We build machine-tending and packing cells for small factories. Each cell needs a six-axis collaborative robot arm that works beside people without a fence.

1. We take 1,000 arms a year, at a middle price. Cost matters, but not ahead of accuracy and safety.
2. It carries 12 kg at a reach of 1,304 mm, from the shoulder axis to the last joint's axis, in pick-and-place work over two shifts.
3. Speeds are 120°/s at base and shoulder, 150°/s at the elbow and 180°/s at the wrist.
4. It repeats a position within ±0.05 mm.
5. Every joint turns 360° either way from mid travel, wherever the links leave room. No cable runs outside the arm.
6. It weighs no more than 34 kg, so that two fitters can lift it.
7. Our pedestals are 240 mm square on top, with four M8 bolts and two 8 mm dowels on a 190 mm circle. Only the supply connector may overhang, at the back.
8. Our tools fit ISO 9409-1-50-4-M6. They plug into an eight-pin M8 socket and draw 1 A at 12 or 24 V. The arm's status must be visible from all sides of the tool.
9. Our controller supplies 48 V and RS485 through an M23 hybrid lead. Typical power is 435 W.
10. Protection is IP65, against dust and coolant spray, indoors at 5 to 45 °C.
11. It must satisfy ISO 10218-1. It holds its load when power fails, and a trapped person can be freed without drive power.
12. A failed joint can be changed on site with hand tools.
13. The maker is a foundry and machine shop with an assembly room. It cannot cut precision gears or wind motors, and can pay for only a few hard moulds.

---

**What the load asks of each joint**

1. Twelve kilograms is 118 N. At full reach with the tool pointing down, it puts 118 × 1.304 = 154 N m on the shoulder and 118 × 0.696 = 82 N m on the elbow. At the wrist the flange can stand √(135² + 136²) = 192 mm from the first wrist axis, which gives 23 N m. The arm's own weight raises these, by estimate, to 306 N m at the shoulder and 138 at the elbow. With the wrist cranked outward both rise by some 6, to 312 and 144, and the wrist holds 27.

**Three joint sizes and an offset wrist**

2. The links are 608 and 561 mm, and the wrist offset is 135 mm. Three wrist axes that cross would simplify the control, but need drives nested in unlike housings. With offset axes, the last three joints are one module used three times.

3. One size throughout would need one casting. But the shoulder's gear, motor and brake weigh 4.4 kg against the wrist's 0.9, so it would hang 10 kg more at the far end. Six sizes would need six sets of tooling. I use three, with barrels of 168, 138 and 108 mm.

**Torque without backlash**

4. A planetary reducer with one arcminute of play moves the tool 0.38 mm at full reach, far over 0.05. I buy strain wave gears with crossed-roller bearings. Motors are frameless, with hollow shafts, and brakes are spring-applied.

| N m at the joint | Shoulder | Elbow | Wrist |
|---|---|---|---|
| Held at worst, estimated | 312 | 144 | 27 |
| Gear, mean / peak | 281 / 459 | 140 / 217 | 51 / 70 |
| Motor, lasting | 387 | 153 | 45 |
| Brake × ratio | 720 | 360 | 80 |

The motor row is the motor's rated torque × ratio × 0.75, at the shoulder 4.3 × 120 × 0.75 = 387. It sets the elbow's stack at 16 mm, since 15 would give 143, less than the 144 held. The margin of 6% is thin, so the winding's temperature is to be tested.

5. The shoulder is 9 to 11% over its gear's mean limit when stretched level, though a third under the peak. The next gear is about 170 mm across. With the same seal and walls it needs a 196 mm barrel, on two joints. The smaller one is drawn, and stays only if your cycle's mean load is shown to lie under 281 N m.

**A drive that comes out whole**

6. Bearings could sit directly in the casting, but then every casting needs fine bores deep inside. Instead, turned flanges, a motor can and a hollow shaft form a cartridge. It slides in from the output end and is screwed to a ledge.

7. A steel tube through the shaft turns with the output. It shields the harness and carries the joint angle to a second encoder at the rear. That encoder's 20 bits are 0.008 mm at full reach.

**Joining modules and arms**

8. Axial flange bolts would need an outer flange, or access where the gear sits. I use a spigot in a skirt, with countersunk M4 screws leaning 20°. Their holes start off square to the surface, where a drill wanders, so an end mill cuts each a flat first. Sixteen at 3.5 kN clamp the largest faces with 16 × 3.5 × sin 20° = 19 kN. Peak torque pries with about 2 × 459 / 78.5 = 11.7 kN. Friction on the faces holds 19 × 0.15 × 78.5 = 224 N m of twist. Pilot and screws must bear the rest, which is to be tested. Rubber rings cover the screws.

9. Cast arms would need long cores and walls near the housings' 3.5 mm. Drawn aluminium tube needs 2 mm. The upper tube is 138 mm across, and its ends are bored to a 1.5 mm wall for bonding. There 459 N m gives 459,000 / (π × 68.25² × 1.5) = 21 MPa.

**A harness that can twist**

10. Seven harness sections link the supply socket, the six drive boards and the tool board. Six of them run through a joint's centre, each clamped on both sides of that joint. A full turn over 220 mm draws the outer wires in by √(220² + 20²) − 220 = 0.9 mm, and 3 mm of slack covers it. Typical current is 435 / 48 = 9 A. Six 18 AWG wires a pole feed the arm as far as the elbow, and two go on to the wrist. There are no hoses.

11. Brakes and gate drivers have their own supply rails. A stop opens both, so the brakes close whatever the software does.

**Pedestal, tool and weather**

12. The 214 mm foot surrounds the 190 mm bolt circle, with pockets open from above. The tool flange carries the ISO pattern and its 63 mm spigot. Above it, a translucent ring shows status all round.

13. Each joint has a lip seal at the output, an O-ring at the coupling and a foam gasket under the cap, squeezed from 3 to 2 mm.

**Making**

- Housings, base and elbow adapter: A356, gravity die cast with sand cores, then machined. A thousand arms use 3,000 wrist housings, which repays a permanent mould, but not pressure-casting dies.
- Flanges, cans and arm ends: 6061-T6, turned.
- Input shafts and cable tubes: 42CrMo4, turned, hardened and ground where fast seals run.
- Arm tubes: 6061-T6 stock, sawn and bored at the ends.
- Caps: PC-ABS, injection moulded, three moulds in all. The light ring and the bands would need seven more, so the ring is turned from PC tube and left matt, and the bands are cut from EPDM tube.
- Base cover and harness bridges: laser-cut 5052.
- Bought: gears, motors, brakes, encoders, bearings, seals, connectors and screws. Circuit boards are assembled by reflow.

**Assembly and service**

1. Build each cartridge, slide it into its housing and screw it to the ledge.
2. Add encoder plate, thermal pad and drive board, then test the module.
3. Bond the arm tubes in a jig that sets length and angle.
4. Build one half from the base outward and one from the tool inward. Pass the harness plugs through as each coupling closes.
5. Join the halves at the elbow, plug in and clamp the harness at mid travel, then fit the caps and calibrate.

To change a joint, support the arm beyond it, take off the caps, cut the harness ties, unplug, roll back the bands and undo the radial screws. For the base joint, the arm must first come off its pedestal, since one harness tie lies behind the base's cover.

**Check against the brief**

- Volume: suits these processes. Moulds: missed, since five for castings and three for caps are more than a few. To leave four, sand-cast all but the wrist housing; thin sand-cast walls need a trial, since thicker ones would make the arm heavier still. Price: not costed, which takes quotes for the bought parts and a limit from you.
- Reach: met, 608 + 561 + 135 = 1,304 mm.
- Payload: held still, within every gear's peak, with the load's centre at the flange; a centre farther out asks more. Holding it leaves 459 − 312 = 147 N m to accelerate the shoulder, 73 the elbow and 43 the wrist; whether your cycle needs more is to be worked out. Missed as a lasting load at full stretch, by up to 11% at the shoulder and 3% at the elbow. If your cycle's mean load exceeds 281 or 140 N m, that joint needs the next gear size. Its weight adds to the miss below and, at the elbow, to the shoulder's load. Life over two shifts: not shown. Those limits aren't life ratings, so the gear bearings' hours must be calculated from your cycle's mean torque and speed, then tested.
- Speeds: motors are wound for 2,400 rpm at base and shoulder and 3,000 elsewhere, which gives the speeds asked. To be tested under load.
- Repeatability: to be tested.
- Travel: the harness allows 360° either way, its life to be tested. The links meet when the elbow folds beyond about 165°, or when the last module swings onto the forearm. There are no hard stops, so the controller must guard this. A hand can be crushed there, so that guard must be safety-rated and limit force too. The angles at which it stops the arm, the run-on and the force it allows are still to be worked out with your controller. Cables inside the arm: met.
- Mass: missed, about 37 kg by estimate against 34. Some 3 kg must come out of castings and flanges, whose stiffness must then be checked.
- Pedestal: met, foot 214 mm on the 190 mm circle. The connector reaches 126.5 mm from the axis, at the back.
- Tool pattern and socket: met, four M6 on a 50 mm circle and eight pins in an M8 socket. The 1 A supply is to be tested.
- Status light: visible all round. Its floating joint on two O-rings is the seal I trust least. Pushed aside by its 0.15 mm of play, the ring squeezes them on one side by 0.2 mm instead of 0.35; the least squeeze, with tolerances and heat, must be settled before release.
- Controller connection: open until you confirm that the controller feeds motors, gate drivers, brakes and logic as four separate 48 V rails. Typical power: to be tested.
- IP65 and 5 to 45 °C: to be tested. Oil swells EPDM, so unless your coolant is free of it, the bands must be of HNBR. Some coolants crack polycarbonate, so caps and light ring need a soak in yours.
- ISO 10218-1: missed while that guard and the release buttons are lacking; the rest is to be assessed. Work without a fence: open until speeds that keep contact forces within ISO/TS 15066 are set with your controller and measured. Load holding: met on paper, each brake at least doubling its load.
- Freeing a person: missed as it stands, since it is slow, and untested. The release button lies under the joint's cap, and the brake rail needs a 48 V source. Each cap needs a sealed release button outside, and the controller a battery that is switched to the brake rail only to free someone. Still to be worked out are the button's seat and seal in the domed cap, a lead that lets the cap come off and, with you, the battery. A joint sinks under its load once its brake opens, so a helper must hold the arm up before the button is pressed.
- Joint change with hand tools: met, though the base joint needs the arm off its pedestal.

One weak spot remains in manufacture: the caps have sharp inside corners, and how to round them where the screw recesses meet the dome is still to be worked out.

The model that follows still lacks these changes. The guard, the brake buttons with their battery, the weight, the light ring's squeeze and the trial of sand-cast walls hold up its release, as do the gears unless your cycle's mean load is shown to suit them.

design.py (build123d, millimetres) builds the pieces and their assembly, and ends with product, the parts list, where each made piece names the folder of its shop programs. Its other words: bodies: what moves as one, the first standing still; joins: how the copies of a body hold; joints: a tree, each at 0 in the pose drawn; couples: gears, screws, belts and cables; cables: drawn only; order: each copy with the way it comes from, and how far; show: about six seconds of the product at work; stands: false if it is held, hung or bolted down; mounted: what a wall, door or bench holds; yearly: how many are made in a year; spec: the ratings, loads, sizes and flows of such a product; drives: what moves each axis; tools: tool points with their payload. Part 1 of 3:

FILE: design.py
"""Six-axis collaborative arm, 12 kg payload, 1304 mm reach: three sizes of joint module, two tubes, an elbow and a lit tool end."""

import math
from collections import defaultdict
from dataclasses import dataclass
from functools import cache

from build123d import *


# ---------------------------------------------------------------- links and pose
BASE_H = 130
UPPER_ARM = 608  # shoulder axis to elbow axis
FOREARM = 561  # elbow axis to wrist 1 axis
ELBOW_ANGLE = 40  # forearm from upright
TOOL_TILT = 31

# ---------------------------------------------------------------- the coupling of all modules and tubes: a spigot in a skirt
SPIGOT_L, PILOT_L, NOSE_STEP = 13, 7, 0.6  # the screws cross the pilot; the O-ring lies inside them, on a slimmer nose, and passes their holes untouched
SKIRT_WALL = 11
SPIGOT_WALL = 6
SHOULDER_T = (5, 8)  # the plate behind a spigot, at its bore and at the outer wall
FIT, EASY_FIT, PRESS = 0.03, 0.1, 0.02  # clearance on the diameter of a turned pilot or a bearing's H7 seat, and of a milled pilot; interference a side of a spring pin or grommet
LEAD = 0.5  # lead-in chamfer
RADIAL_AT, RADIAL_LEAN = 7.3, 20
RADIAL_M, RADIAL_L, RADIAL_SINK = 4, 10, (9.1, 7.5)  # countersunk, at 3.5 kN each: 19 kN along the largest coupling, which peak torque pries with 12
DOWEL_D, DOWEL_L, DOWEL_IN, PIN_PLAY = 4, 8, 6.5, 0.2  # clocking pin, its place inside the outer radius, and its play in the mating hole
CORD, GROOVE_W, GROOVE_DEPTH, GROOVE_AT = 1.5, 2, 1.15, 9.4  # O-ring and its groove
RIM_W, SEAT_W, RING_W, BAND_W = 3, 10, 9.6, 27  # white rim, seat of the seam ring, the ring, which clears the turning housing, and the wide band
SEAT_DEPTH, BAND_PROUD, BAND_STRETCH = 2, 0.4, 0.01
RUN_GAP = 0.5

# ---------------------------------------------------------------- housings and caps
BLEND = 0.42  # width of the blend between barrel and port, in radii
SEAM_SLANT = 18
NECK_IN, SEAL_IN, MOUTH_IN, SEAL_W = 7, 3, 5.5, 5  # output neck, seal seat and mouth rib inside the outer radius
LEDGE_STOCK = 1  # the cast ledge stands this far over its machined faces
WINDOW_SILL, WEB_FILLET = 6, 2.5  # the larger barrels run on across their ports, to carry the ledge all round; the harness leaves by a window above it
LUG_R, LUG_SINK_D, LUG_UNDER = 5, 7, 13
LUG_FACE = 3  # the lugs' inner sides are milled this far from their screws, and clear all that passes them by 2.5 or more
CAP_WALL, CAP_DOME = 2.4, 2.5
BEAD_OUT, BEAD_H, BEAD_DRAFT = 2, 7.5, 1
CAP_LAP, CAP_PLAY = 2.5, 0.4  # the bead reaches down over the housing's rim
NOTCH_D, NOTCH_DEPTH, NOTCH_FLARE, NOTCH_DRAFT = 9, 13, 20, 2
GASKET_T, GASKET_GAP, GASKET_W = 3, 2, 3.5  # closed-cell foam, squeezed by a third
CAP_WASHER = (3.6, 7.5, 1)  # bonded seal: bore, outside, thickness

# ---------------------------------------------------------------- drive cartridge
EFFICIENCY = 0.75  # of the gears
GEAR_PILOT, SPLINE_N, OUTPUT_N = 3, 16, 12
SPRING_PIN_D, SPRING_PIN_L = 3, 8
FLOOR_T, FLOOR_SINK, CAN_WALL = 12.5, 6, 5.5
CAN_PILOT, CAN_ANGLES = 2, (30, 150, 210, 330)  # the motor can stands on a spigot of the front flange; four long screws hold it
INPUT_SEAL_W, BEARING_W, BEARING_AT = 4, 7, 5.5
INNER_SEAL_W, SEAL_COLLAR = 5, (9, 1.25)  # the wave generator's collar, which holds the seal on the cable tube: length, wall
GEAR_CORD, GEAR_GROOVE = 1, (1.4, 0.75)  # O-rings of the grease room, and width and depth of their grooves
REAR_T, REAR_PILOT, REAR_LIP = 4, 1.5, 2.4
SHIM_T, SHIM_W, END_PLAY = 0.6, 1.8, 0.03  # each outer ring stands on a shoulder against the wave generator's thrust; the shim is picked to leave this play
K5 = 0.004  # a ground bearing seat, on the radius
LIP_GRIP, SEAL_GRIP = 0.3, 0.1  # a lip on its shaft and a seal in its seat, on the radius
BOND = 0.05  # glue gap, on the diameter
AIR_GAP, WINDING_RIM = 0.6, 2
CUP_WALL = 0.7  # flexspline
SHAFT_WALL, TUBE_WALL, TUBE_FLANGE = 6, 1, (9, 3)
ROTOR_LAND, RELIEF_WALL = 5, 4  # a long rotor is bonded on two lands, and the shaft is thinned between them
TUBE_MOUTH_R = 2
BRAKE_H, BRAKE_PLATE, BRAKE_DISC, BRAKE_ARMATURE, BRAKE_SINK = 18, 2, 3, 3, 3.5
HUB_WALL, ENCODER_HUB, ENCODER_DISC = 4, 8, 2
READ_GAP, READ_SET = 0.5, 0.4  # each ring is slid up to 0.4 either way to set its gap, and held by its set screw
READER_L, READER_W, READER_H, READER_PITCH = 10, 16, 8, 10
TRACK_W, TRACK_PITCH = 5, 11  # each reader is centred on its own track, and ends 3.5 short of the other
POST_STUD, POST_AF, POST_ANGLES = 10, 5.5, (60, 120, 240, 300)
PLATE_T, PLATE_HUB, PLATE_LIP, PLATE_SINK = 4, 2, (0.9, 1.2), (6.5, 2)  # wall round the tube's bearing; width and thickness of its shoulder; room of a button head
BOARD_T = 1.6
PAD_T, SPACER = 0.6, (3.2, 7, 0.5)  # the boards are screwed down on washers, which set the squeeze of their pads
LEAD_GROMMET, WIDE_GROMMET, GROMMET_SLIT = (4, 2.5), (7.5, 5.5), 0.2  # hole and bore; each hole is open to the rim by a notch as wide as the bore
GROMMET_LIP, GROMMET_WALL, CLOSE_HOLE_D = 1.2, 2, 3.2
MOTOR_ANGLE, READER_ANGLES, PORT_ANGLE, TUBE_ANGLE = 90, (152, 208), 0, 270  # round the joint axis, from the side port
PHASE_ANGLE = 14  # from one phase's leads to the next
BOARD_SCREW_ANGLE, SOCKET_BESIDE = 45, 12  # the brake's and both control sockets stand this far beside a board screw

# ---------------------------------------------------------------- connectors: length, width, height of socket, height mated
WIDE_PHASE_PLUG = (39.6, 7.4, 9.9, 17)  # Micro-Fit 3.0, 2 x 12 ways
PHASE_PLUG = (30.6, 7.4, 9.9, 17)  # Micro-Fit 3.0, 2 x 9 ways
HEAVY_PLUG = (21.6, 7.4, 9.9, 17)  # Micro-Fit 3.0, 2 x 6 ways
POWER_PLUG = (12.6, 7.4, 9.9, 17)  # Micro-Fit 3.0, 2 x 3 ways
FEED_PLUG = (9.6, 7.4, 9.9, 17)  # Micro-Fit 3.0, 2 x 2 ways; like the control plug, it passes the wrists' cable tubes
CONTROL_PLUG = (11.4, 5.6, 8, 10.5)  # CLIK-Mate 1.5, 6 ways
BRAKE_PLUG = (5.4, 5.6, 8, 10.5)  # CLIK-Mate 1.5, 2 ways
SIGNAL_PLUG = (10.8, 4.2, 4.2, 7.3)  # JST GH, 6 ways
TOOL_PLUG = (13.3, 4.2, 4.2, 7.3)  # JST GH, 8 ways
THERMISTOR_PLUG = (5.8, 4.2, 4.2, 7.3)  # JST GH, 2 ways
COLUMNS = {WIDE_PHASE_PLUG: 12, PHASE_PLUG: 9, HEAVY_PLUG: 6, POWER_PLUG: 3, FEED_PLUG: 2}  # of two contacts, each with a wire of its own
PIN_PITCH = 3
WIRE_D, THIN_WIRE_D, PAIR_D, SIGNAL_D = 1.6, 1.2, 1.8, 1.6  # fine strands in ETFE: 18 AWG, 22 AWG, a twisted pair of 24 AWG; a sheathed lead
ARCH_R = 8.5  # of the single wires

# ---------------------------------------------------------------- harness clamps: a cable tie draws the sleeved bundle, in a rubber cuff, against a shoulder screw
SLEEVE_D = {HEAVY_PLUG: 8, FEED_PLUG: 6, CONTROL_PLUG: 4.5}  # by the section's largest plug: three pairs, with twelve, four or no power wires
CUFF_D, CUFF_L = {HEAVY_PLUG: 9.5, FEED_PLUG: 7.5, CONTROL_PLUG: 7.5}, 10
TIE_W, TIE_T, TIE_HEAD, TIE_GRIP = 2.5, 1, (5, 3.6, 4.7), 0.02  # drawn up to 50 N, it holds 0.3 N m; a full turn of the heaviest bundle asks 0.16
ANCHOR_D, ANCHOR_L, ANCHOR_HEAD, ANCHOR_THREAD = 4, 6, (7, 3), 7  # the shoulder screw; the tie lies on its shoulder, and can't slide off
BRIDGE_T, BRIDGE_POST = 6, 15  # the bridge passes over the capacitors
PORT_POST, BASE_POST, TOOL_POST = 10, 60, 25  # standoffs under the other anchors
BUNDLE_BEND, EDGE_CLEAR = 3.2, 1.5  # a bundle's bends, in diameters; its room beside the board

# ---------------------------------------------------------------- base, tubes, elbow, tool end
FOOT_R, FLARE_Z, FLARE_R = 107, (41, 87), 60
BASE_WALL, SOLE_T, SOLE_R, CAST_FILLET = 6, 12, 73, 2
POCKET_AT, POCKET_Z, POCKET_R, POCKET_DRAFT = 58.5, 37, 9, 1
BOLT_PCD, BOLT_HOLE_D, LOCATING_D = 190, 9, 8  # four M8 bolts, two dowels
BOLT_SEAT = (17, 1)  # spot face for an ISO 7089 M8 washer
COVER_R, COVER_T, COVER_DEPTH, COVER_PCD, COVER_SEAL_R = 87, 2, 4, 164, 78.5
INLET_Z, INLET_M, INLET_FACE, INLET_PAD, INLET_D, INLET_OUT = 26, 25, 104.5, 97, 23, 22  # the heavy plug passes its thread
SOCKET_THREAD, SOCKET_FLANGE = 8, 2  # a panel socket's hexagon is this much wider than its thread
INLET_SPOT, SOCKET_SPOT = 40, 19  # spot faces: they take socket spanners of 27 and 12, which are 38 and 18 across
ARM_RIM, ARM_FLARE, ARM_FLARE_R = 6, 47, 44
ARM_JOINT, ARM_STOP = 68, 1.5  # the drawn tube butts flush on its flare, and on a rim beside the far band: two hairlines
ARM_WALL, ELBOW_WALL = 2, 3.5
ARM_END_WALL, ARM_END_L, ARM_RUN_OUT = 1.5, 27, 2  # the ends are bored 1 over the drawn bore, which strays by 0.7
ARM_LAP, ARM_LAP_WALL, ARM_BOND = 25, 2.5, 0.15  # bonded with epoxy, in a jig that sets length and clocking: 1.3 MPa at peak torque
ELBOW_LEGS, ELBOW_BEND_R = (77, 93), 71  # from the crossing of its axes to its shoulders; the first leaves a finger's 25 between the folded tubes
COLLAR_H, LIGHT_H = 10, 15
LIGHT_WALL, LIGHT_STEP, LIGHT_PLAY, LIGHT_GROOVE = 2.8, 4.5, 0.15, 1  # the ring floats on two O-rings, squeezed by 23%, and carries no load
LIGHT_LEAD, LIGHT_GROOVE_AT = (0.6, 1.3), 1.5  # a 25 degree lead-in at each mouth, 0.25 wider than the O-ring stands; the grooves lie beyond it
TOOL_BODY_H, TOOL_BOSS_R, TOOL_BOSS_H = 28, 44, 7.5
SLEEVE_R, SLEEVE_Z, SLEEVE_PILOT, SLEEVE_FOOT, SLEEVE_BORE_R, TOOL_BORE_R, TOOL_PCD = 39.5, -48.5, 2, 5, 28.5, 48, 65
ISO_PCD, ISO_M, ISO_PIN_D, ISO_RECESS_D, ISO_RECESS_DEPTH = 50, 6, 6, 31.5, 9
ISO_SPIGOT_D, ISO_SPIGOT_H = 63, 6.5  # that standard's h8 spigot stands on the boss, which is too wide to serve as it
SOCKET_Z, SOCKET_M, SOCKET_FACE, SOCKET_D, SOCKET_OUT = -38, 10, 53, 11, 12  # M8 tool socket, IEC 61076-2-104; its plug passes its M10 mounting thread sideways
TOOL_BOARD_R, TOOL_BOARD_PCD, LED_BOARD_R = 28, 40, (40, 50)
LED_ANGLE, WINDOW_D, WINDOW_Z = 180, 15, -35  # the lamp's plug passes a window of the sleeve
SLOT_W, SLOT_Z = 12, -32  # open at the sleeve's foot, so that the collar goes down over the tool connector's lead

PITCH = {3: 0.5, 4: 0.7, 5: 0.8, 6: 1, 10: 0.75, 25: 1.5}
CLEAR = {3: 3.4, 4: 4.5, 5: 5.5}
HEAD = {3: 5.5, 4: 7, 5: 8.5}  # ISO 4762
SUNK_HEAD = 2.24  # ISO 10642, in diameters
SINK_RELIEF, DRILL_POINT = 0.45, 0.3  # a drill that sinks a cone goes this far past the cone's edge; its point, in diameters
UP, DOWN = (Align.CENTER, Align.CENTER, Align.MIN), (Align.CENTER, Align.CENTER, Align.MAX)
SLOPE, SLANT = math.tan(math.radians(SEAM_SLANT)), math.cos(math.radians(SEAM_SLANT))


@dataclass(eq=False)
class Module:
    """One size of joint. z runs along its axis from the housing's output face to the cap; the side port points along x."""

    name: str
    r: float  # barrel and port
    port_z: float
    port_x: float
    seam_z: float  # the slanted cap seam, on the axis
    top: float
    cap_edge: float
    cap_draft: float
    cap_screw_r: float
    cap_angles: tuple
    radial_n: int
    wall: float
    port_wall: float
    window_r: float  # 0: the port is open
    gear_size: int
    ratio: int
    gear_d: float
    gear_l: float
    race_w: float
    brim_t: float
    spline_d: float
    cam_w: float
    out_pcd: float
    spline_pcd: float
    gear_m: int
    screw_l: tuple  # output and ledge screws, spline screws, cam screws
    web_t: float
    flange_t: float
    flange_r: float
    ledge_t: float
    ledge_r: float
    ledge_n: int
    stator_d: float
    stator_bore: float
    stack: float
    winding: float
    winding_room: float  # from the winding to the can's rim
    rotor_bore: float
    front_bearing: tuple  # number, bore, outside, width
    rear_bearing: tuple
    tube_bearing: tuple
    input_seal_d: float
    inner_seal_d: float
    brake_d: float
    post_l: float  # standoffs of the encoder plate
    bridge_screw: str  # button heads where the bridge ends close under the cap's recesses
    lead_d: float
    lead_grommet: tuple
    motor_plug: tuple
    motor_socket_in: float  # from the board's edge
    port_plug: tuple
    tube_plug: tuple
    board_hole_d: float  # lets the board come off over the tube's plugs
    gear_torque: tuple  # the mean load and the repeated peak that the gear may carry
    motor_torque: float  # all day
    brake_torque: float
    speed: float
    amps: float  # rms, at the gear's repeated peak
    grams: tuple  # gear unit, motor, brake

    def __post_init__(self):
        self.skirt_r = self.r - SKIRT_WALL
        self.bore_r = self.skirt_r - SPIGOT_WALL
        self.cup_r = self.gear_size * 1.27  # the size is the pitch circle in tenths of an inch
        self.race_r = self.spline_d / 2 + 2
        self.gear_z = RUN_GAP + self.web_t
        self.race_z = self.gear_z + self.race_w
        self.can_z = self.gear_z + self.gear_l
        self.cam_z = self.can_z - 1 - self.cam_w
        self.ledge_z = self.can_z + self.flange_t
        self.floor_z = self.can_z + FLOOR_T
        self.split_z = self.floor_z - CAN_PILOT  # where the can stands on the front flange
        self.stack_z = self.floor_z + 1.5 + self.winding
        self.rear_z = self.stack_z + self.stack + self.winding + self.winding_room
        self.brake_z = self.rear_z + REAR_T
        self.shim_z = self.brake_z - REAR_LIP - END_PLAY - SHIM_T
        self.hub_z = self.brake_z + BRAKE_H + 0.5
        self.shaft_z = (self.can_z - 3, self.hub_z + ENCODER_HUB - 1)
        self.plate_z = self.brake_z + self.post_l
        self.track_z = self.plate_z - READER_H - READ_GAP
        self.board_z = self.plate_z + PLATE_T + SPACER[2]
        self.socket_z = self.board_z + BOARD_T
        self.can_r = self.stator_d / 2 + CAN_WALL
        self.can_bore_r = self.stator_d / 2 - WINDING_RIM + 0.5
        self.can_screw_l = 5 * math.ceil((self.brake_z - self.split_z + 5) / 5)
        self.pilot_r = self.can_r + 0.5
        self.post_r = self.can_r - CAN_WALL / 2
        self.board_r = self.can_r + 2
        self.way_r = (self.board_r + self.r - self.wall) / 2 - 0.5  # cables pass between cartridge and wall
        self.lead_r = (self.brake_d + self.stator_d) / 4
        self.shaft_r = self.front_bearing[1] / 2
        self.hollow_r = self.shaft_r - SHAFT_WALL
        self.brake_seat_r = self.rear_bearing[1] / 2 - 0.5
        self.flats = 2 * self.brake_seat_r - 2
        self.encoder_seat_r = self.brake_seat_r - 1.5
        self.tube_d = self.tube_bearing[1]
        self.tube_end = self.plate_z + PLATE_T - PLATE_LIP[1]
        self.output_track_r = self.tube_bearing[2] / 2 + PLATE_HUB + 0.5 + READER_L / 2
        self.motor_track_r = self.output_track_r + TRACK_PITCH
        self.brim_ring_r = self.gear_d / 2 - 2 * self.gear_m  # O-rings, both inside their circles of screws
        self.brim_r = self.brim_ring_r - 1.5
        self.spline_ring_r = math.ceil(self.cup_r) + 1.5
        self.tube_z = self.gear_z - 6  # where the cable tube's flange lies on the output flange
        self.mouth_z = self.tube_z - TUBE_FLANGE[1]
        self.notch_z = self.top - NOTCH_DEPTH
        self.rim_z = self.seam_z + CAP_LAP
        self.plate_hole_r = self.tube_bearing[2] / 2 - PLATE_LIP[0]
        self.side_angle = BOARD_SCREW_ANGLE - math.degrees(math.asin(SOCKET_BESIDE / self.post_r))
        self.rated = min(self.gear_torque[0], round(self.motor_torque * self.ratio * EFFICIENCY))


SHOULDER = Module(
    "Shoulder", r=84, port_z=89, port_x=99, seam_z=148, top=196, cap_edge=11, cap_draft=1, cap_screw_r=72, cap_angles=(45, 135, 225, 315), radial_n=16,
    wall=3.5, port_wall=4.5, window_r=42, gear_size=32, ratio=120, gear_d=142, gear_l=42, race_w=26, brim_t=3.5, spline_d=110, cam_w=13, out_pcd=132, spline_pcd=100, gear_m=5, screw_l=(16, 30, 16),
    web_t=10, flange_t=7, flange_r=75, ledge_t=7, ledge_r=70, ledge_n=12,
    stator_d=115, stator_bore=80, stack=25, winding=6.5, winding_room=4, rotor_bore=58, front_bearing=(6810, 50, 65, BEARING_W), rear_bearing=(6809, 45, 58, BEARING_W), tube_bearing=(6707, 35, 44, 5),
    input_seal_d=58, inner_seal_d=52, brake_d=96, post_l=40, bridge_screw="Cap", lead_d=WIRE_D, lead_grommet=WIDE_GROMMET, motor_plug=WIDE_PHASE_PLUG, motor_socket_in=11, port_plug=HEAVY_PLUG, tube_plug=HEAVY_PLUG, board_hole_d=24,
    gear_torque=(281, 459), motor_torque=4.3, brake_torque=6, speed=120, amps=25, grams=(2600, 1290, 520))
ELBOW = Module(
    "Elbow", r=69, port_z=74, port_x=86, seam_z=124, top=173, cap_edge=11, cap_draft=1, cap_screw_r=60, cap_angles=(45, 135, 225, 315), radial_n=12,
    wall=3.5, port_wall=4, window_r=34, gear_size=25, ratio=120, gear_d=110, gear_l=34, race_w=21, brim_t=3, spline_d=85, cam_w=11, out_pcd=102, spline_pcd=77, gear_m=4, screw_l=(12, 25, 16),
    web_t=8, flange_t=5, flange_r=61.5, ledge_t=6, ledge_r=57.5, ledge_n=12,
    stator_d=94, stator_bore=65, stack=16, winding=5.5, winding_room=3, rotor_bore=47, front_bearing=(6808, 40, 52, BEARING_W), rear_bearing=(6807, 35, 47, BEARING_W), tube_bearing=(6705, 25, 32, 4),
    input_seal_d=47, inner_seal_d=42, brake_d=76, post_l=38, bridge_screw="Button", lead_d=WIRE_D, lead_grommet=WIDE_GROMMET, motor_plug=PHASE_PLUG, motor_socket_in=10, port_plug=HEAVY_PLUG, tube_plug=FEED_PLUG, board_hole_d=16,
    gear_torque=(140, 217), motor_torque=1.7, brake_torque=3, speed=150, amps=15, grams=(1240, 650, 330))
WRIST = Module(
    "Wrist", r=54, port_z=56, port_x=66, seam_z=97, top=153, cap_edge=15, cap_draft=1.5, cap_screw_r=45.5, cap_angles=(60, 180, 300), radial_n=8,
    wall=3, port_wall=3.5, window_r=0, gear_size=17, ratio=100, gear_d=80, gear_l=26.5, race_w=16.5, brim_t=2.5, spline_d=60, cam_w=9, out_pcd=74, spline_pcd=54, gear_m=3, screw_l=(10, 20, 12),
    web_t=6.5, flange_t=4, flange_r=46.5, ledge_t=5, ledge_r=43.5, ledge_n=9,
    stator_d=68, stator_bore=47, stack=8, winding=4.5, winding_room=4, rotor_bore=34, front_bearing=(6806, 30, 42, BEARING_W), rear_bearing=(6805, 25, 37, BEARING_W), tube_bearing=(6703, 17, 23, 4),
    input_seal_d=37, inner_seal_d=32, brake_d=56, post_l=40, bridge_screw="Cap", lead_d=THIN_WIRE_D, lead_grommet=LEAD_GROMMET, motor_plug=POWER_PLUG, motor_socket_in=9.5, port_plug=FEED_PLUG, tube_plug=FEED_PLUG, board_hole_d=16,
    gear_torque=(51, 70), motor_torque=0.6, brake_torque=0.8, speed=180, amps=6, grams=(560, 190, 170))
UPPER_TUBE = (SHOULDER, ELBOW, UPPER_ARM - SHOULDER.port_x - ELBOW.port_x)
FOREARM_TUBE = (ELBOW, WRIST, FOREARM - ELBOW_LEGS[1] - WRIST.port_x)
LIGHT_Z = -COLLAR_H - LIGHT_H
TOOL_FACE_Z = LIGHT_Z - TOOL_BODY_H - TOOL_BOSS_H - ISO_SPIGOT_H
LIGHT_SEATS = [WRIST.r - LIGHT_WALL - LIGHT_PLAY] * 2  # on the collar and on the flange: the ring is turned, and its bore is straight


# ---------------------------------------------------------------- sections and hole patterns
def outline(corners):
    """Corners (r, z), (r, z, chamfer) or (r, z, 0, radius) of a closed section, as points (r, z, middle of the arc that leads there)."""
    points = []
    for k, (r, z, *edge) in enumerate(corners):
        here = Vector(r, z)
        back, on = ((Vector(*corners[i % len(corners)][:2]) - here).normalized() for i in (k - 1, k + 1))
        if len(edge) == 2:
            half = math.radians(back.get_angle(on)) / 2
            reach, middle = edge[1] / math.tan(half), here + (back + on).normalized() * edge[1] * (1 / math.sin(half) - 1)
            points += [(here + back * reach, None), (here + on * reach, (middle.X, middle.Y))]
        else:
            points += [(here + way * edge[0], None) for way in (back, on)] if edge else [(here, None)]
    return [(p.X, p.Y, middle) for p, middle in points]


def section(corners):
    """The half section of a round piece, in the plane XZ."""
    points = outline(corners)
    with BuildSketch(Plane.XZ) as sketch:
        with BuildLine():
            for (*a, _), (*b, middle) in zip(points, points[1:] + points[:1]):
                ThreePointArc(tuple(a), middle, tuple(b)) if middle else Line(tuple(a), tuple(b))
        make_face()
    return sketch.sketch


def annulus(r0, r1, z0, z1, *edge):
    return [(r0, z0, *edge), (r1, z0, *edge), (r1, z1, *edge), (r0, z1, *edge)]


def polar(r, angle, z=0):
    return Rot(0, 0, angle) * Pos(r, 0, z)


def circle_of(r, n, z, start=0, under=False):
    """n places on a circle, looking up or, if under, down."""
    return [polar(r, start + 360 * k / n, z) * Rot(180 * under, 0, 0) for k in range(n)]


def spokes_of(s, r):
    """Places at the radius r on the leaning axes of a coupling's screws, looking outward, clear of the clocking pin at x."""
    z = RADIAL_AT + (r - s.r + SEAT_DEPTH) * math.tan(math.radians(RADIAL_LEAN))
    return [polar(r, 360 * (k + 0.5) / s.radial_n, z) * Rot(0, 90 - RADIAL_LEAN, 0) for k in range(s.radial_n)]


@dataclass
class Holes:
    """Holes that go down the z of each place. tap: depth of full thread; sink: diameter and depth of a counterbore; cone: diameter of a countersink, at the counterbore's floor if there is one."""

    name: str
    places: list
    d: float
    depth: float
    tap: float = 0
    ream: bool = False
    sink: tuple = None
    cone: float = 0
    through: bool = True

    def seats(self):
        return [at * Pos(0, 0, -self.sink[1]) if self.sink else at for at in self.places]


def blind_thread(name, places, m, tap):
    return Holes(name, places, m, tap + 3 * PITCH[m], tap=tap, through=False)


@cache
def sunk_cone(d, depth):
    """What a pointed drill and a countersink leave for a head that lies so deep."""
    r, meet = d / 2, SINK_RELIEF / (1 - 2 * DRILL_POINT)
    with BuildPart() as seat:
        revolve(section([(0, 0), (r, 0), (r, -depth - SINK_RELIEF), (r - meet, -depth - meet), (0, -depth - r)]), Axis.Z)
    return seat.part


def drill(*patterns):
    for holes in patterns:
        seat = holes.sink and holes.cone and sunk_cone(*holes.sink)
        with Locations(*holes.places):
            Cylinder((holes.d - PITCH[holes.d] if holes.tap else holes.d) / 2, holes.depth, align=DOWN, mode=Mode.SUBTRACT)
            if holes.tap:
                Cylinder(holes.d / 2, holes.tap, align=DOWN, mode=Mode.SUBTRACT)
            if seat:
                add(seat, mode=Mode.SUBTRACT)
            elif holes.sink:
                Cylinder(holes.sink[0] / 2, holes.sink[1], align=DOWN, mode=Mode.SUBTRACT)
            elif holes.cone:
                with Locations((0, 0, 0.5)):
                    Cone(0, holes.cone / 2 + 0.5, holes.cone / 2 + 0.5, align=DOWN, mode=Mode.SUBTRACT)


def grooved(r, z, depth=GROOVE_DEPTH):
    """The four corners of an O-ring groove in a cylinder, from z upward."""
    return [(r, z), (r - depth, z), (r - depth, z + GROOVE_W), (r, z + GROOVE_W)]


def spigot_corners(s, z=0):
    """From the shoulder at z over the spigot to the mouth of its bore."""
    r = s.skirt_r - EASY_FIT / 2
    nose = r - NOSE_STEP
    return [(r, z), (r, z + PILOT_L), (nose, z + PILOT_L), *grooved(nose, z + GROOVE_AT), (nose, z + SPIGOT_L, LEAD), (s.bore_r, z + SPIGOT_L)]


def skirt_corners(s, z=0):
    """From the bore that the O-ring seals in, over its lead-in, to the mouth at z."""
    return [(s.skirt_r - NOSE_STEP, z + PILOT_L + 1.5), (s.skirt_r, z + PILOT_L + 0.4), (s.skirt_r, z, 0.8)]


def pin_holes(s, at, under=False):
    """Both are blind, so the pin is shut in: reamed beside a spigot, drilled with play in a skirt."""
    return Holes("clocking pin", [at * circle_of(s.r - DOWEL_IN, 1, 0, under=under)[0]], DOWEL_D + PIN_PLAY * under, DOWEL_L / 2 + 1, ream=not under, through=False)


def spigot_holes(s, at):
    """at: the middle of the shoulder, z along the spigot, x toward the pin."""
    places, deep = [at * p for p in spokes_of(s, s.skirt_r + 1)], SPIGOT_WALL + 2.5
    return [Holes("radial screws", places, RADIAL_M, deep, tap=deep), pin_holes(s, at)]


def skirt_holes(s, at):
    places = [at * p for p in spokes_of(s, s.r)]
    return [Holes("radial screws", places, CLEAR[RADIAL_M], SKIRT_WALL + 2, sink=RADIAL_SINK, cone=RADIAL_SINK[0]), pin_holes(s, at, under=True)]


def frame(origin, z, x):
    return Plane(origin=origin, z_dir=z, x_dir=x).location


# ---------------------------------------------------------------- housing, cap and rings
def port_frame(s):
    return frame((s.port_x, 0, s.port_z), (1, 0, 0), (0, 0, 1))


def slanted(z):
    """The plane of the cap's seam that crosses the axis at z."""
    return Plane(origin=(0, 0, z), x_dir=(1, 0, SLOPE), z_dir=(-SLOPE, 0, 1))


@cache
def port_skin(s):
    """The side port, lofted from its shoulder into the barrel: the blend is tight at the two crotches and wide on the flanks."""

    def meridian(angle):
        y, rise, flank = s.r * math.cos(angle), s.r * math.sin(angle), math.cos(angle) ** 2
        width = 2.5 + BLEND * s.r * flank * (1 - flank / 3)
        crease = Vector(math.hypot(rise, s.r * flank / 4), y, s.port_z + rise)
        start = Vector(min(crease.X + width, s.port_x - 3), y, crease.Z)
        sunk = s.r - 1
        x = math.hypot(rise, s.r * flank / 10) * sunk / s.r
        foot = Vector(x, math.copysign(math.sqrt(max(sunk**2 - x**2, 0)), y), crease.Z + width * math.tanh(3 * math.sin(angle)))
        return [Vector(s.port_x, y, crease.Z), *(start * (1 - t) ** 2 + crease * 2 * t * (1 - t) + foot * t**2 for t in (k / 6 for k in range(7)))]

    def loop(points):
        return Wire([Edge.make_spline(list(points), periodic=True, parameters=list(range(len(points) + 1)))])

    meridians = [meridian(math.radians(a)) for a in range(-90, 270, 9)]
    rows = [loop(points) for points in zip(*meridians)]
    root = loop([Vector(-5, m[0].Y / 2, (m[0].Z + s.port_z) / 2) for m in meridians])
    walls = Shell.make_loft(rows[:2], ruled=True), Shell.make_loft(rows[1:]), Shell.make_loft([rows[-1], root], ruled=True)
    return Solid(Shell([Face(rows[0]), *(face for wall in walls for face in wall.faces()), Face(root)]))


def cap_posts(s):
    """Angle, seat height and stock length of each standoff under a cap screw."""
    head = s.notch_z - CAP_WALL
    lengths = [5 * math.ceil((head - s.rim_z - SLOPE * s.cap_screw_r * math.cos(math.radians(a)) + 2) / 5) for a in s.cap_angles]
    return [(a, head - length, length) for a, length in zip(s.cap_angles, lengths)]


def port_room(s, bore_r, end):
    r = s.r - s.port_wall
    return [(0, -s.port_x), (r, -s.port_x), (r, -SHOULDER_T[1], 0, 2), (bore_r, -SHOULDER_T[0], 0, 2), (bore_r, end), (0, end)]


@cache
def housing_room(s, bore_r, start, end, past):
    """The hollow of a housing, from start to end along the barrel and past the port's shoulder: bore_r is left in the ledge.."""
    mouth, wall, front, rear = s.r - MOUTH_IN, s.r - s.wall, s.ledge_z - LEDGE_STOCK, s.ledge_z + s.ledge_t + LEDGE_STOCK
    rib = SEAL_W + 2.5
    with BuildPart() as room:
        revolve(port_frame(s) * section(port_room(s, s.bore_r, past)), Axis((0, 0, s.port_z), (1, 0, 0)))
        if s.window_r:
            Cylinder(s.r, s.top, align=UP, rotation=(0, 0, 180), mode=Mode.SUBTRACT)
            fillet(room.edges(Select.NEW), WEB_FILLET)
            with BuildSketch(Plane.YZ):
                with Locations((0, rear + WINDOW_SILL + s.window_r)):
                    Circle(s.window_r)
            extrude(amount=s.r + 1)
        else:  # the port's floor is flat, so that the rib behind the seal runs all round
            split(bisect_by=Plane.XY.offset(rib), keep=Keep.TOP)
        revolve(section([(0, start), (mouth, start), (mouth, rib), (wall, rib + 3), (wall, front, 0, 3), (wall - 4, front), (wall - 4, rear), (wall, rear, 0, 3), (wall, end), (0, end)]), Axis.Z)
        revolve(section(annulus(bore_r, s.r - 1.5, front, rear)), Axis.Z, mode=Mode.SUBTRACT)
        for angle, seat, _ in cap_posts(s):
            with BuildSketch(Plane.XY.offset(seat - LUG_UNDER)):
                with Locations(polar(s.cap_screw_r, angle)):
                    Circle(LUG_R)
                    Rectangle(s.r - s.cap_screw_r - 1.5, 2 * LUG_R, align=(Align.MIN, Align.CENTER))
            extrude(amount=end - seat + LUG_UNDER, mode=Mode.SUBTRACT)
    return room.part


def ledge_holes(s):
    return Holes("cartridge screws", circle_of(s.ledge_r, s.ledge_n, s.ledge_z, under=True), CLEAR[s.gear_m], s.ledge_t)


def cartridge_pin_hole(s, z, depth, play=0):
    return Holes("cartridge pin", circle_of(s.ledge_r, 1, z, 180 / s.ledge_n, under=True), SPRING_PIN_D + play, depth)


def lug_holes(s):
    return blind_thread("cap standoffs", [polar(s.cap_screw_r, a, seat) for a, seat, _ in cap_posts(s)], 3, 7.5)


@cache
def make_housing(s):
    with BuildPart() as housing:
        Cylinder(s.r, s.top, align=UP)
        add(port_skin(s))
        split(bisect_by=slanted(s.rim_z), keep=Keep.BOTTOM)
        split(bisect_by=Plane.XY, keep=Keep.TOP)
        revolve(port_frame(s) * section([(0, 0), *spigot_corners(s), (0, SPIGOT_L)]), Axis((0, 0, s.port_z), (1, 0, 0)))
        add(housing_room(s, s.pilot_r, -1, s.top, SPIGOT_L + 1), mode=Mode.SUBTRACT)
        seal, face, back = s.r - SEAL_IN, s.flange_r + 0.5, s.ledge_z + s.ledge_t
        revolve(section([(0, 0), (seal + LEAD, 0), (seal, LEAD), (seal, SEAL_W + 0.5), (0, SEAL_W + 0.5)]), Axis.Z, mode=Mode.SUBTRACT)  # seal seat
        revolve(section([(0, s.ledge_z - 2), (face, s.ledge_z - 2), (face, s.ledge_z), (s.pilot_r + LEAD, s.ledge_z), (s.pilot_r, s.ledge_z + LEAD), (0, s.ledge_z + LEAD)]), Axis.Z, mode=Mode.SUBTRACT)
        with Locations((0, 0, back)):  # seat of the cartridge screws
            Cylinder(face, 2, align=UP, mode=Mode.SUBTRACT)
        with Locations((0, 0, back)):  # inner sides of the lugs
            Cylinder(s.cap_screw_r - LUG_FACE, s.top, align=UP, mode=Mode.SUBTRACT)
        with Locations(*lug_holes(s).places):
            Cylinder(LUG_SINK_D / 2, 12, align=UP, mode=Mode.SUBTRACT)
        drill(ledge_holes(s), cartridge_pin_hole(s, s.ledge_z, s.ledge_t, PIN_PLAY), lug_holes(s), *spigot_holes(s, port_frame(s)))
    return housing.part


def cap_dome(s, inset):
    """The cap's body of revolution, inset from its outside, from below the seam to the crown."""
    low, eaves = s.seam_z - SLOPE * (s.r + 10), s.top - CAP_DOME - inset
    r = s.r + 0.1 - inset
    narrow = r - (eaves - low) * math.tan(math.radians(s.cap_draft))
    crown = s.top - inset
    return [(0, low), (r, low), (narrow, eaves - 0.5, 0, s.cap_edge - inset), (s.r / 2, crown, 0, 3 * s.r), (0, crown)]


def notches(s, grow):
    """The recesses of the cap screws, which open toward the rim."""
    r, flare = NOTCH_D / 2 + grow, math.radians(NOTCH_FLARE)
    z0, z1 = s.notch_z - grow, s.top + 1
    with BuildPart() as notch:
        for z in (z0, z1):
            wide = r + (z - s.notch_z) * math.tan(math.radians(NOTCH_DRAFT))
            x, y, out = -wide * math.sin(flare), wide * math.cos(flare), 18
            with BuildSketch(Plane.XY.offset(z)):
                with BuildLine():
                    ThreePointArc((x, y), (-wide, 0), (x, -y))
                    Polyline((x, -y), (out, -y - (out - x) * math.tan(flare)), (out, y + (out - x) * math.tan(flare)), (x, y))
                make_face()
        loft(ruled=True)
    return [polar(s.cap_screw_r, a) * notch.part for a in s.cap_angles]


def slanted_disc(r, z0, z1):
    """Round about the axis, between two planes of the seam; r is its radius at z1, and it widens downward by its draft."""
    with BuildPart() as disc:
        for z in (z0, z1):
            wide = r + (z1 - z) * math.tan(math.radians(BEAD_DRAFT))
            with BuildSketch(slanted(z)):
                Ellipse(wide / SLANT, wide)
        loft(ruled=True)
    return disc.part


@cache
def cap_skin(s):
    with BuildPart() as bead:
        add(slanted_disc(s.r + BEAD_OUT, s.seam_z - 1, s.seam_z + BEAD_H))
        fillet(bead.faces().sort_by(Axis.Z)[-1].edges(), 0.7 * BEAD_OUT)
    with BuildPart() as skin:
        revolve(section(cap_dome(s, 0)), Axis.Z)
        add(bead.part)
        split(bisect_by=slanted(s.seam_z), keep=Keep.TOP)
        add(notches(s, 0), mode=Mode.SUBTRACT)
    return skin.part


@cache
def cap_room(s):
    with BuildPart() as room:
        revolve(section(cap_dome(s, CAP_WALL)), Axis.Z)
        add(notches(s, CAP_WALL), mode=Mode.SUBTRACT)
        add(slanted_disc(s.r + CAP_PLAY, s.seam_z - 1, s.rim_z + GASKET_GAP / SLANT))  # room of rim and gasket
    return room.part


def cap_holes(s):
    return Holes("cap screws", [polar(s.cap_screw_r, a, s.notch_z) for a in s.cap_angles], CLEAR[3], CAP_WALL)


@cache
def make_cap(s):
    with BuildPart() as cap:
        add(cap_skin(s))
        add(cap_room(s), mode=Mode.SUBTRACT)
        drill(cap_holes(s))
    return cap.part


def gasket_ellipses(s):
    return [(r / SLANT, r) for r in (s.r, s.r - GASKET_W)]


@cache
def make_cap_gasket(s):
    outer, inner = gasket_ellipses(s)
    with BuildPart() as gasket:
        with BuildSketch():
            Ellipse(*outer)
            Ellipse(*inner, mode=Mode.SUBTRACT)
        extrude(amount=GASKET_T)
    return gasket.part


def band_corners(s, width):
    seat, out = (s.r - SEAT_DEPTH) * (1 - BAND_STRETCH), s.r + BAND_PROUD
    return [(seat, 0), (out, 0), (out, width), (seat, width)]  # cut from tube


@cache
def make_band(s, width):
    """A seam ring or a wide band, stretched over the radial screws. It is drawn into its seat by its stretch"""
    with BuildPart() as band:
        revolve(section(band_corners(s, width)), Axis.Z)
    return band.part


# ---------------------------------------------------------------- made pieces of a drive cartridge
def flange_corners(s):
    seat, neck, top, pilot = s.r - SEAT_DEPTH, s.r - NECK_IN, s.gear_z + GEAR_PILOT, (s.gear_d + EASY_FIT - FIT) / 2
    hole, dish = s.tube_d / 2 + K5 + FIT / 2, s.out_pcd / 2 - HEAD[s.gear_m] / 2 - 2.5
    recess, floor = s.tube_d / 2 + GEAR_GROOVE[1], s.tube_z + GEAR_GROOVE[0]  # of the cable tube's O-ring
    return [(hole, floor), (recess, floor), (recess, s.tube_z, 0.3), (dish - s.tube_z + RUN_GAP, s.tube_z), (dish, RUN_GAP), (s.skirt_r - NOSE_STEP, RUN_GAP), *skirt_corners(s, -SPIGOT_L), (s.r, -SPIGOT_L),
            (s.r, -SEAT_W), (seat, -SEAT_W), (seat, -RUN_GAP), (neck, -RUN_GAP), (neck, top, 0.8), (pilot, top, LEAD), (pilot, s.gear_z),
            (s.brim_r, s.gear_z), (s.brim_r - 1, s.gear_z - 1), (hole, s.gear_z - 1)]


def tube_places(s, z):
    return circle_of(s.tube_d / 2 + TUBE_FLANGE[0] / 2 + 0.5, 3, z, 30, under=True)


def flange_holes(s):
    gear = Holes("gear screws", circle_of(s.out_pcd / 2, OUTPUT_N, RUN_GAP, under=True), CLEAR[s.gear_m], s.web_t, sink=(HEAD[s.gear_m] + 1, s.gear_m + 0.5))
    return [gear, Holes("cable tube screws", tube_places(s, s.tube_z), 3, 5, tap=5), *skirt_holes(s, Pos(0, 0, -SPIGOT_L))]


@cache
def make_output_flange(s):
    with BuildPart() as flange:
        revolve(section(flange_corners(s)), Axis.Z)
        drill(*flange_holes(s))
    return flange.part


def cable_tube_corners(s):
    r, rim, bore = s.tube_d / 2 + K5, s.tube_d / 2 + TUBE_FLANGE[0], s.tube_d / 2 - TUBE_WALL
    return [(bore, s.mouth_z, 0, TUBE_MOUTH_R), (rim, s.mouth_z), (rim, s.tube_z), (r, s.tube_z), (r, s.tube_end, 0.4), (bore, s.tube_end, 0.2)]


def cable_tube_holes(s):
    return [Holes("screws", tube_places(s, s.mouth_z), CLEAR[3], TUBE_FLANGE[1])]


@cache
def make_cable_tube(s):
    """Of steel. Lines the spinning shaft for the harness, is the hardened and ground track of the inner seal, and takes the output's angle back to the encoder."""
    with BuildPart() as tube:
        revolve(section(cable_tube_corners(s)), Axis.Z)
        drill(*cable_tube_holes(s))
    return tube.part

def front_corners(s):
    front, pilot, spigot = s.can_z - GEAR_PILOT, s.pilot_r - EASY_FIT / 2, s.can_bore_r - FIT / 2
    bearing, seal, lip = (s.front_bearing[2] + FIT) / 2, s.input_seal_d / 2, s.shaft_r + 3
    return [(lip, s.can_z + INPUT_SEAL_W), (seal, s.can_z + INPUT_SEAL_W), (seal, s.can_z, LEAD), (s.spline_d / 2, s.can_z), (s.spline_d / 2, front, LEAD), (s.flange_r, front, LEAD),
            (s.flange_r, s.ledge_z), (pilot, s.ledge_z), (pilot, s.split_z, LEAD), (spigot, s.split_z), (spigot, s.floor_z, 0.3), (bearing, s.floor_z, LEAD),
            (bearing, s.can_z + BEARING_AT), (bearing - 2, s.can_z + BEARING_AT), (bearing - 2.5, s.can_z + BEARING_AT - 0.5), (lip, s.can_z + BEARING_AT - 0.5)]


def post_places(s, z):
    return [polar(s.post_r, angle, z) for angle in POST_ANGLES]


def can_screw_places(s, z):
    return [polar(s.post_r, angle, z) for angle in CAN_ANGLES]


def can_pin_place(s):
    return polar((s.can_bore_r + s.can_r) / 2, PORT_ANGLE, s.split_z)


def front_holes(s):
    grip = GEAR_PILOT + s.flange_t
    return [Holes("spline screws", circle_of(s.spline_pcd / 2, SPLINE_N, s.floor_z), CLEAR[s.gear_m], FLOOR_T, sink=(HEAD[s.gear_m] + 0.5, FLOOR_SINK)),
            blind_thread("can screws", can_screw_places(s, s.split_z), 3, s.can_screw_l - s.brake_z + s.split_z + 1), Holes("can pin", [can_pin_place(s)], SPRING_PIN_D, SPRING_PIN_L / 2, through=False),
            Holes("cartridge screws", circle_of(s.ledge_r, s.ledge_n, s.ledge_z - grip, under=True), s.gear_m, grip, tap=grip), cartridge_pin_hole(s, s.ledge_z - grip, grip)]


@cache
def make_front_flange(s):
    """Carries the circular spline, the input seal and the front bearing, and is screwed to the housing's ledge."""
    with BuildPart() as flange:
        revolve(section(front_corners(s)), Axis.Z)
        drill(*front_holes(s))
    return flange.part


def can_corners(s):
    stator = s.stator_d / 2 + BOND / 2
    return [(s.can_bore_r, s.split_z, 0.3), (s.can_r, s.split_z, 0.3), (s.can_r, s.rear_z, LEAD), (stator, s.rear_z, 0.3), (stator, s.stack_z), (s.can_bore_r, s.stack_z)]


def can_holes(s):
    return [blind_thread("standoffs", post_places(s, s.rear_z), 3, 7.5), Holes("can screws", can_screw_places(s, s.rear_z), CLOSE_HOLE_D, s.rear_z - s.split_z),
            Holes("can pin", [can_pin_place(s) * Rot(180, 0, 0)], SPRING_PIN_D + PIN_PLAY, SPRING_PIN_L / 2 + 1, through=False)]


@cache
def make_motor_can(s):
    """The stator is bonded into it. It lifts off with stator, rear flange and brake, and so bares the reducer's screws."""
    with BuildPart() as can:
        revolve(section(can_corners(s)), Axis.Z)
        drill(*can_holes(s))
    return can.part


def rear_corners(s):
    bearing, pilot, mouth, floor = (s.rear_bearing[2] + FIT) / 2, s.stator_d / 2 + BOND / 2 - FIT / 2, s.shim_z - BEARING_W + 0.5, s.brake_z - REAR_LIP
    lip = s.rear_bearing[2] / 2 - 3
    return [(lip, floor), (bearing, floor), (bearing, mouth, LEAD), (bearing + 3, mouth), (bearing + 3, s.rear_z - REAR_PILOT), (pilot, s.rear_z - REAR_PILOT, 0.3),
            (pilot, s.rear_z), (s.can_r, s.rear_z), (s.can_r, s.brake_z, 0.3), (lip, s.brake_z)]


def brake_places(s, z):
    return circle_of(s.brake_d / 2 - 3.75, 3, z, 60)


def lead_places(s, z):
    return [polar(s.lead_r, MOTOR_ANGLE + k * PHASE_ANGLE, z) for k in (-1, 0, 1)]


def thermistor_place(s, z):
    return polar(s.lead_r, TUBE_ANGLE, z)


def lead_notches(s):
    """The places of the grommets, x outward, with their size."""
    return [(lead_places(s, s.brake_z), s.lead_grommet), ([thermistor_place(s, s.brake_z)], LEAD_GROMMET)]


def rear_holes(s):
    web = REAR_T + REAR_PILOT
    return [Holes("standoffs and can screws", post_places(s, s.brake_z) + can_screw_places(s, s.brake_z), CLOSE_HOLE_D, web),
            *(Holes("grommets", seats, hole, web) for seats, (hole, _) in lead_notches(s)), Holes("brake screws", brake_places(s, s.brake_z), 3, web, tap=web)]


@cache
def make_rear_flange(s):
    """The stator's leads, with their plugs on, slip in from the rim; slit grommets then close round them."""
    with BuildPart() as flange:
        revolve(section(rear_corners(s)), Axis.Z)
        drill(*rear_holes(s))
        for seats, (_, width) in lead_notches(s):
            with Locations(*seats):
                Box(s.can_r, width, REAR_T + REAR_PILOT, align=(Align.MIN, Align.CENTER, Align.MAX), mode=Mode.SUBTRACT)
    return flange.part


def shaft_corners(s):
    (start, end), front, rear = s.shaft_z, s.shaft_r + K5, s.rear_bearing[1] / 2 + K5
    rotor, collar, seat = s.rotor_bore / 2 - BOND / 2, s.rotor_bore / 2 + 1.5, s.encoder_seat_r - FIT / 2
    magnets, bearing, ring = s.stack_z + s.stack + 1, s.shim_z - BEARING_W, s.hub_z - READ_SET
    return [(s.hollow_r, start), (front, start, LEAD), (front, s.floor_z), (s.shaft_r + 2, s.floor_z), (s.shaft_r + 2, s.floor_z + 1), (collar, s.floor_z + 1), (collar, s.stack_z - 1),
            (rotor, s.stack_z - 1), (rotor, magnets, LEAD), (rear + 2, magnets), (rear + 2, bearing), (rear, bearing), (rear, s.shim_z + 0.5), (s.brake_seat_r, s.shim_z + 1.5),
            (s.brake_seat_r, ring), (seat, ring), (seat, end, 0.3), (s.hollow_r, end, 0.3)]


def cam_places(s, z):
    return circle_of(s.shaft_r - SHAFT_WALL / 2, 4, z, 45, under=True)


def shaft_holes(s):
    return [blind_thread("cam screws", cam_places(s, s.shaft_z[0]), 3, s.screw_l[2] - s.cam_w + 3.5)]


def shaft_reliefs(s):
    """Floor and top radius, start and end."""
    return [(s.hollow_r + RELIEF_WALL, s.rotor_bore / 2, s.stack_z - 1 + ROTOR_LAND, s.stack_z + s.stack + 1 - ROTOR_LAND)] * (s.stack > 2 * ROTOR_LAND)


@cache
def make_input_shaft(s):
    with BuildPart() as shaft:
        revolve(section(shaft_corners(s)), Axis.Z)
        for relief in shaft_reliefs(s):
            revolve(section(annulus(*relief)), Axis.Z, mode=Mode.SUBTRACT)
        with PolarLocations(s.flats / 2, 2):  # the brake disc slides on two flats
            with Locations((0, 0, s.brake_z + 1)):
                Box(5, s.brake_seat_r * 2, BRAKE_H, align=(Align.MIN, Align.CENTER, Align.MIN), mode=Mode.SUBTRACT)
        drill(*shaft_holes(s))
    return shaft.part


def reader_frames(s):
    """Motor reader, then output reader: the middle of each top face."""
    return [polar(r, a, s.plate_z) for r, a in zip((s.motor_track_r, s.output_track_r), READER_ANGLES)]


def reader_screws(z=0):
    return [Pos(0, way * READER_PITCH / 2, z) for way in (-1, 1)]


def board_places(s, z):
    """Four on a square, of which the first and third carry the harness bridge, and one for the clamp above the side port."""
    return [*circle_of(s.post_r, 4, z, BOARD_SCREW_ANGLE), polar(s.post_r, PORT_ANGLE, z)]


def plate_corners(s):
    _, _, outside, width = s.tube_bearing
    seat, hub, shoulder = (outside + FIT) / 2, outside / 2 + PLATE_HUB, PLATE_T - PLATE_LIP[1]
    return [(seat, shoulder - width, 0.3), (hub, shoulder - width), (hub, 0), (s.board_r, 0), (s.board_r, PLATE_T, 0.3), (s.plate_hole_r, PLATE_T), (s.plate_hole_r, shoulder), (seat, shoulder)]


def plate_holes(s):
    places = [Pos(0, 0, PLATE_T - s.plate_z) * at * screw for at in reader_frames(s) for screw in reader_screws()]
    return [Holes("plate screws", post_places(s, PLATE_T), CLEAR[3], PLATE_T, sink=PLATE_SINK), Holes("board screws", board_places(s, PLATE_T), 3, PLATE_T, tap=PLATE_T),
            Holes("reader screws", places, CLEAR[3], PLATE_T, cone=3 * SUNK_HEAD)]


@cache
def make_encoder_plate(s):
    """Its ball bearing centres it on the cable tube, so that readers and output ring stay concentric. It has screws of its own, and stays put when the board, whose heat it takes, is changed."""
    with BuildPart() as plate:
        revolve(section(plate_corners(s)), Axis.Z)
        drill(*plate_holes(s))
    return plate.part


def disc_with_holes(r, bore, thick, places, d):
    with BuildPart() as disc:
        with BuildSketch():
            Circle(r)
            if bore:
                Circle(bore, mode=Mode.SUBTRACT)
            if places:
                with Locations(*places):
                    Circle(d / 2, mode=Mode.SUBTRACT)
        extrude(amount=thick)
    return disc.part


def pad_radii(s):
    return s.post_r - SPACER[1] / 2 - 0.5, s.plate_hole_r


@cache
def make_thermal_pad(s):
    return disc_with_holes(*pad_radii(s), PAD_T, [], 0)


def socket_places(s):
    """Each socket of a drive board: its kind and its place; x points outward."""
    edge = s.board_r
    return {"tube": (s.tube_plug, polar(edge - 14, TUBE_ANGLE)), "tube control": (CONTROL_PLUG, polar(edge - 7.5, TUBE_ANGLE + s.side_angle)),
            "port": (s.port_plug, polar(edge - 16, PORT_ANGLE)), "port control": (CONTROL_PLUG, polar(edge - 7.5, PORT_ANGLE - s.side_angle)),
            "motor": (s.motor_plug, polar(edge - s.motor_socket_in, MOTOR_ANGLE)), "thermistor": (THERMISTOR_PLUG, polar(edge - 4, TUBE_ANGLE)), "brake": (BRAKE_PLUG, polar(edge - 7, PORT_ANGLE + s.side_angle)),
            "motor reader": (SIGNAL_PLUG, polar(edge - 6, READER_ANGLES[0])), "output reader": (SIGNAL_PLUG, polar(edge - 6, READER_ANGLES[1]))}


@cache
def make_drive_board(s):
    return disc_with_holes(s.board_r, s.board_hole_d / 2, BOARD_T, board_places(s, 0), CLOSE_HOLE_D)


def anchor_reach(kind):
    """From an anchor's axis to that of the bundle, whose cuff lies against its head."""
    return (ANCHOR_HEAD[0] + CUFF_D[kind]) / 2


def bridge_line(s):
    """One end, the crown and the other end of the bridge's middle line."""
    return (s.post_r, 0), (0, anchor_reach(s.tube_plug)), (-s.post_r, 0)


def bridge_holes(s):
    right, crown, left = (Pos(x, y, BRIDGE_T) for x, y in bridge_line(s))
    return [Holes("screws", [right, left], CLEAR[3], BRIDGE_T), Holes("anchor", [crown], 3, BRIDGE_T, tap=BRIDGE_T)]


@cache
def make_harness_bridge(s):
    """Spans the board and holds the bundle on the joint's axis, where it leaves the cable tube."""
    with BuildPart() as bridge:
        with BuildSketch():
            with BuildLine() as middle:
                ThreePointArc(*bridge_line(s))
            SlotArc(middle.edge(), ANCHOR_HEAD[0])
        extrude(amount=BRIDGE_T)
        drill(*bridge_holes(s))
    return bridge.part


# ---------------------------------------------------------------- base
BASE_SPIGOT = frame((0, 0, BASE_H), (0, 0, 1), (0, 1, 0))
INLET = frame((0, INLET_FACE, INLET_Z), (0, 1, 0), (0, 0, 1))


def base_corners():
    s, seal = SHOULDER, COVER_DEPTH + GASKET_GAP
    return [(0, seal), (COVER_SEAL_R, seal), (COVER_SEAL_R, COVER_DEPTH), (COVER_R, COVER_DEPTH), (COVER_R, 0, LEAD), (FOOT_R, 0, 1), (FOOT_R, FLARE_Z[0], 0, FLARE_R), (s.r, FLARE_Z[1], 0, FLARE_R), (s.r, BASE_H),
            *spigot_corners(s, BASE_H), (0, BASE_H + SPIGOT_L)]


def quadrant(at, r, z):
    """A square corner with the radius r, whose sides lie at x = y = at, as a face at the height z."""
    with BuildSketch(Plane.XY.offset(z)) as corner:
        with Locations((at, at)):
            RectangleRounded(FOOT_R - at + 2 * r, FOOT_R - at + 2 * r, r, align=Align.MIN)
    return corner.sketch


def bolt_pockets(top):
    lean = (top - POCKET_Z) * math.tan(math.radians(POCKET_DRAFT))
    with BuildPart() as pocket:
        loft([quadrant(POCKET_AT, POCKET_R, POCKET_Z), quadrant(POCKET_AT - lean, POCKET_R, top)], ruled=True)
    return [Rot(0, 0, a) * pocket.part for a in range(0, 360, 90)]


@cache
def base_room(start, end):
    """The hollow bell, less the bolt bosses and the socket's pad.."""
    s, foot = SHOULDER, FOOT_R - BASE_WALL
    with BuildPart() as room:
        revolve(section([(0, start), (SOLE_R, start), (SOLE_R, SOLE_T), (foot, SOLE_T, 0, 4), (foot, FLARE_Z[0] - 1.5, 0, FLARE_R - BASE_WALL), (s.r - BASE_WALL, FLARE_Z[1] - 1.5, 0, FLARE_R + BASE_WALL),
                         (s.r - BASE_WALL, BASE_H - SHOULDER_T[1] - 2, 0, 3), (s.bore_r, BASE_H - SHOULDER_T[0], 0, 3), (s.bore_r, end), (0, end)]), Axis.Z)
        boss = quadrant(POCKET_AT - BASE_WALL, POCKET_R + BASE_WALL, 0).face()
        extrude([Rot(0, 0, angle) * boss for angle in range(0, 360, 90)], BASE_H - 20, mode=Mode.SUBTRACT)
        fillet(room.edges(Select.NEW), CAST_FILLET)
        with Locations((0, INLET_PAD, 0)):
            Box(INLET_M + 12, BASE_WALL * 2, INLET_Z + INLET_M / 2 + 5, align=(Align.CENTER, Align.MIN, Align.MIN), mode=Mode.SUBTRACT)
    return room.part


def cover_places(z, under=False):
    return circle_of(COVER_PCD / 2, 6, z, under=under)


def bolt_seats():
    return Holes("washer seats", circle_of(BOLT_PCD / 2, 4, POCKET_Z, 45), *BOLT_SEAT, through=False)


def base_holes():
    return [Holes("mounting bolts", circle_of(BOLT_PCD / 2, 4, 0, 45, under=True), BOLT_HOLE_D, POCKET_Z),
            Holes("locating dowels", circle_of(BOLT_PCD / 2, 2, 0, under=True), LOCATING_D, 8, ream=True, through=False),
            blind_thread("cover screws", cover_places(COVER_DEPTH, under=True), 3, 5),
            Holes("supply socket", [INLET * Pos(0, 0, FOOT_R - INLET_FACE)], INLET_M, FOOT_R - INLET_PAD, tap=FOOT_R - INLET_PAD, sink=(INLET_SPOT, FOOT_R - INLET_FACE)),
            *spigot_holes(SHOULDER, BASE_SPIGOT)]


@cache
def make_base():
    with BuildPart() as base:
        revolve(section(base_corners()), Axis.Z)
        add(bolt_pockets(BASE_H), mode=Mode.SUBTRACT)
        add(base_room(-1, BASE_H + SPIGOT_L + 1), mode=Mode.SUBTRACT)
        drill(bolt_seats(), *base_holes())
    return base.part


@cache
def make_base_cover():
    return disc_with_holes(COVER_R - 0.5, 0, COVER_T, cover_places(0), CLEAR[3])


@cache
def make_base_gasket():  # it lies in a recess inside the cover's screws
    return disc_with_holes(COVER_SEAL_R - 0.5, SOLE_R, GASKET_T, [], 0)


# ---------------------------------------------------------------- tubes and elbow
def lap_corners(slim, z):
    """From the rim at z that the drawn tube butts on, along the bonded lap, to the end of its bore."""
    r = slim.r - ARM_END_WALL - ARM_BOND
    return [(slim.r, z), (r, z), (r, z + ARM_LAP, LEAD), (r - ARM_LAP_WALL, z + ARM_LAP, LEAD)]


def flare_corners(wide, slim):
    """The wide end of an arm tube: a skirt that flares down to the slim module's diameter."""
    seat, rim, lap = wide.r - SEAT_DEPTH, wide.r + 0.3, lap_corners(slim, ARM_JOINT)
    return [*skirt_corners(wide), (seat, 0), (seat, BAND_W), (rim, BAND_W), (rim, BAND_W + ARM_RIM, 0, 1), (slim.r, ARM_FLARE, 0, ARM_FLARE_R), *lap,
            (lap[-1][0], ARM_FLARE + 4), (wide.skirt_r - NOSE_STEP, BAND_W + ARM_RIM + 3)]


def end_ring_corners(slim):
    seat, lap = slim.r - SEAT_DEPTH, lap_corners(slim, BAND_W + ARM_STOP)
    return [*skirt_corners(slim), (seat, 0), (seat, BAND_W), (slim.r, BAND_W), *lap, (lap[-1][0], SPIGOT_L + 5), (slim.skirt_r - NOSE_STEP, SPIGOT_L + 1)]


@cache
def make_flare(wide, slim):
    with BuildPart() as flare:
        revolve(section(flare_corners(wide, slim)), Axis.Z)
        drill(*skirt_holes(wide, Pos(0, 0, 0)))
    return flare.part


@cache
def make_end_ring(slim):
    with BuildPart() as ring:
        revolve(section(end_ring_corners(slim)), Axis.Z)
        drill(*skirt_holes(slim, Pos(0, 0, 0)))
    return ring.part


def tube_length(length):
    return length - ARM_JOINT - BAND_W - ARM_STOP


def arm_tube_corners(slim, length):
    """Both ends are faced, bored and chamfered for their laps."""
    bored, end = slim.r - ARM_END_WALL, tube_length(length)
    near = [(slim.r - ARM_WALL, ARM_END_L + ARM_RUN_OUT), (bored, ARM_END_L), (bored, 0, LEAD), (slim.r, 0)]
    return [*near, *((r, end - z, *edge) for r, z, *edge in near[::-1])]
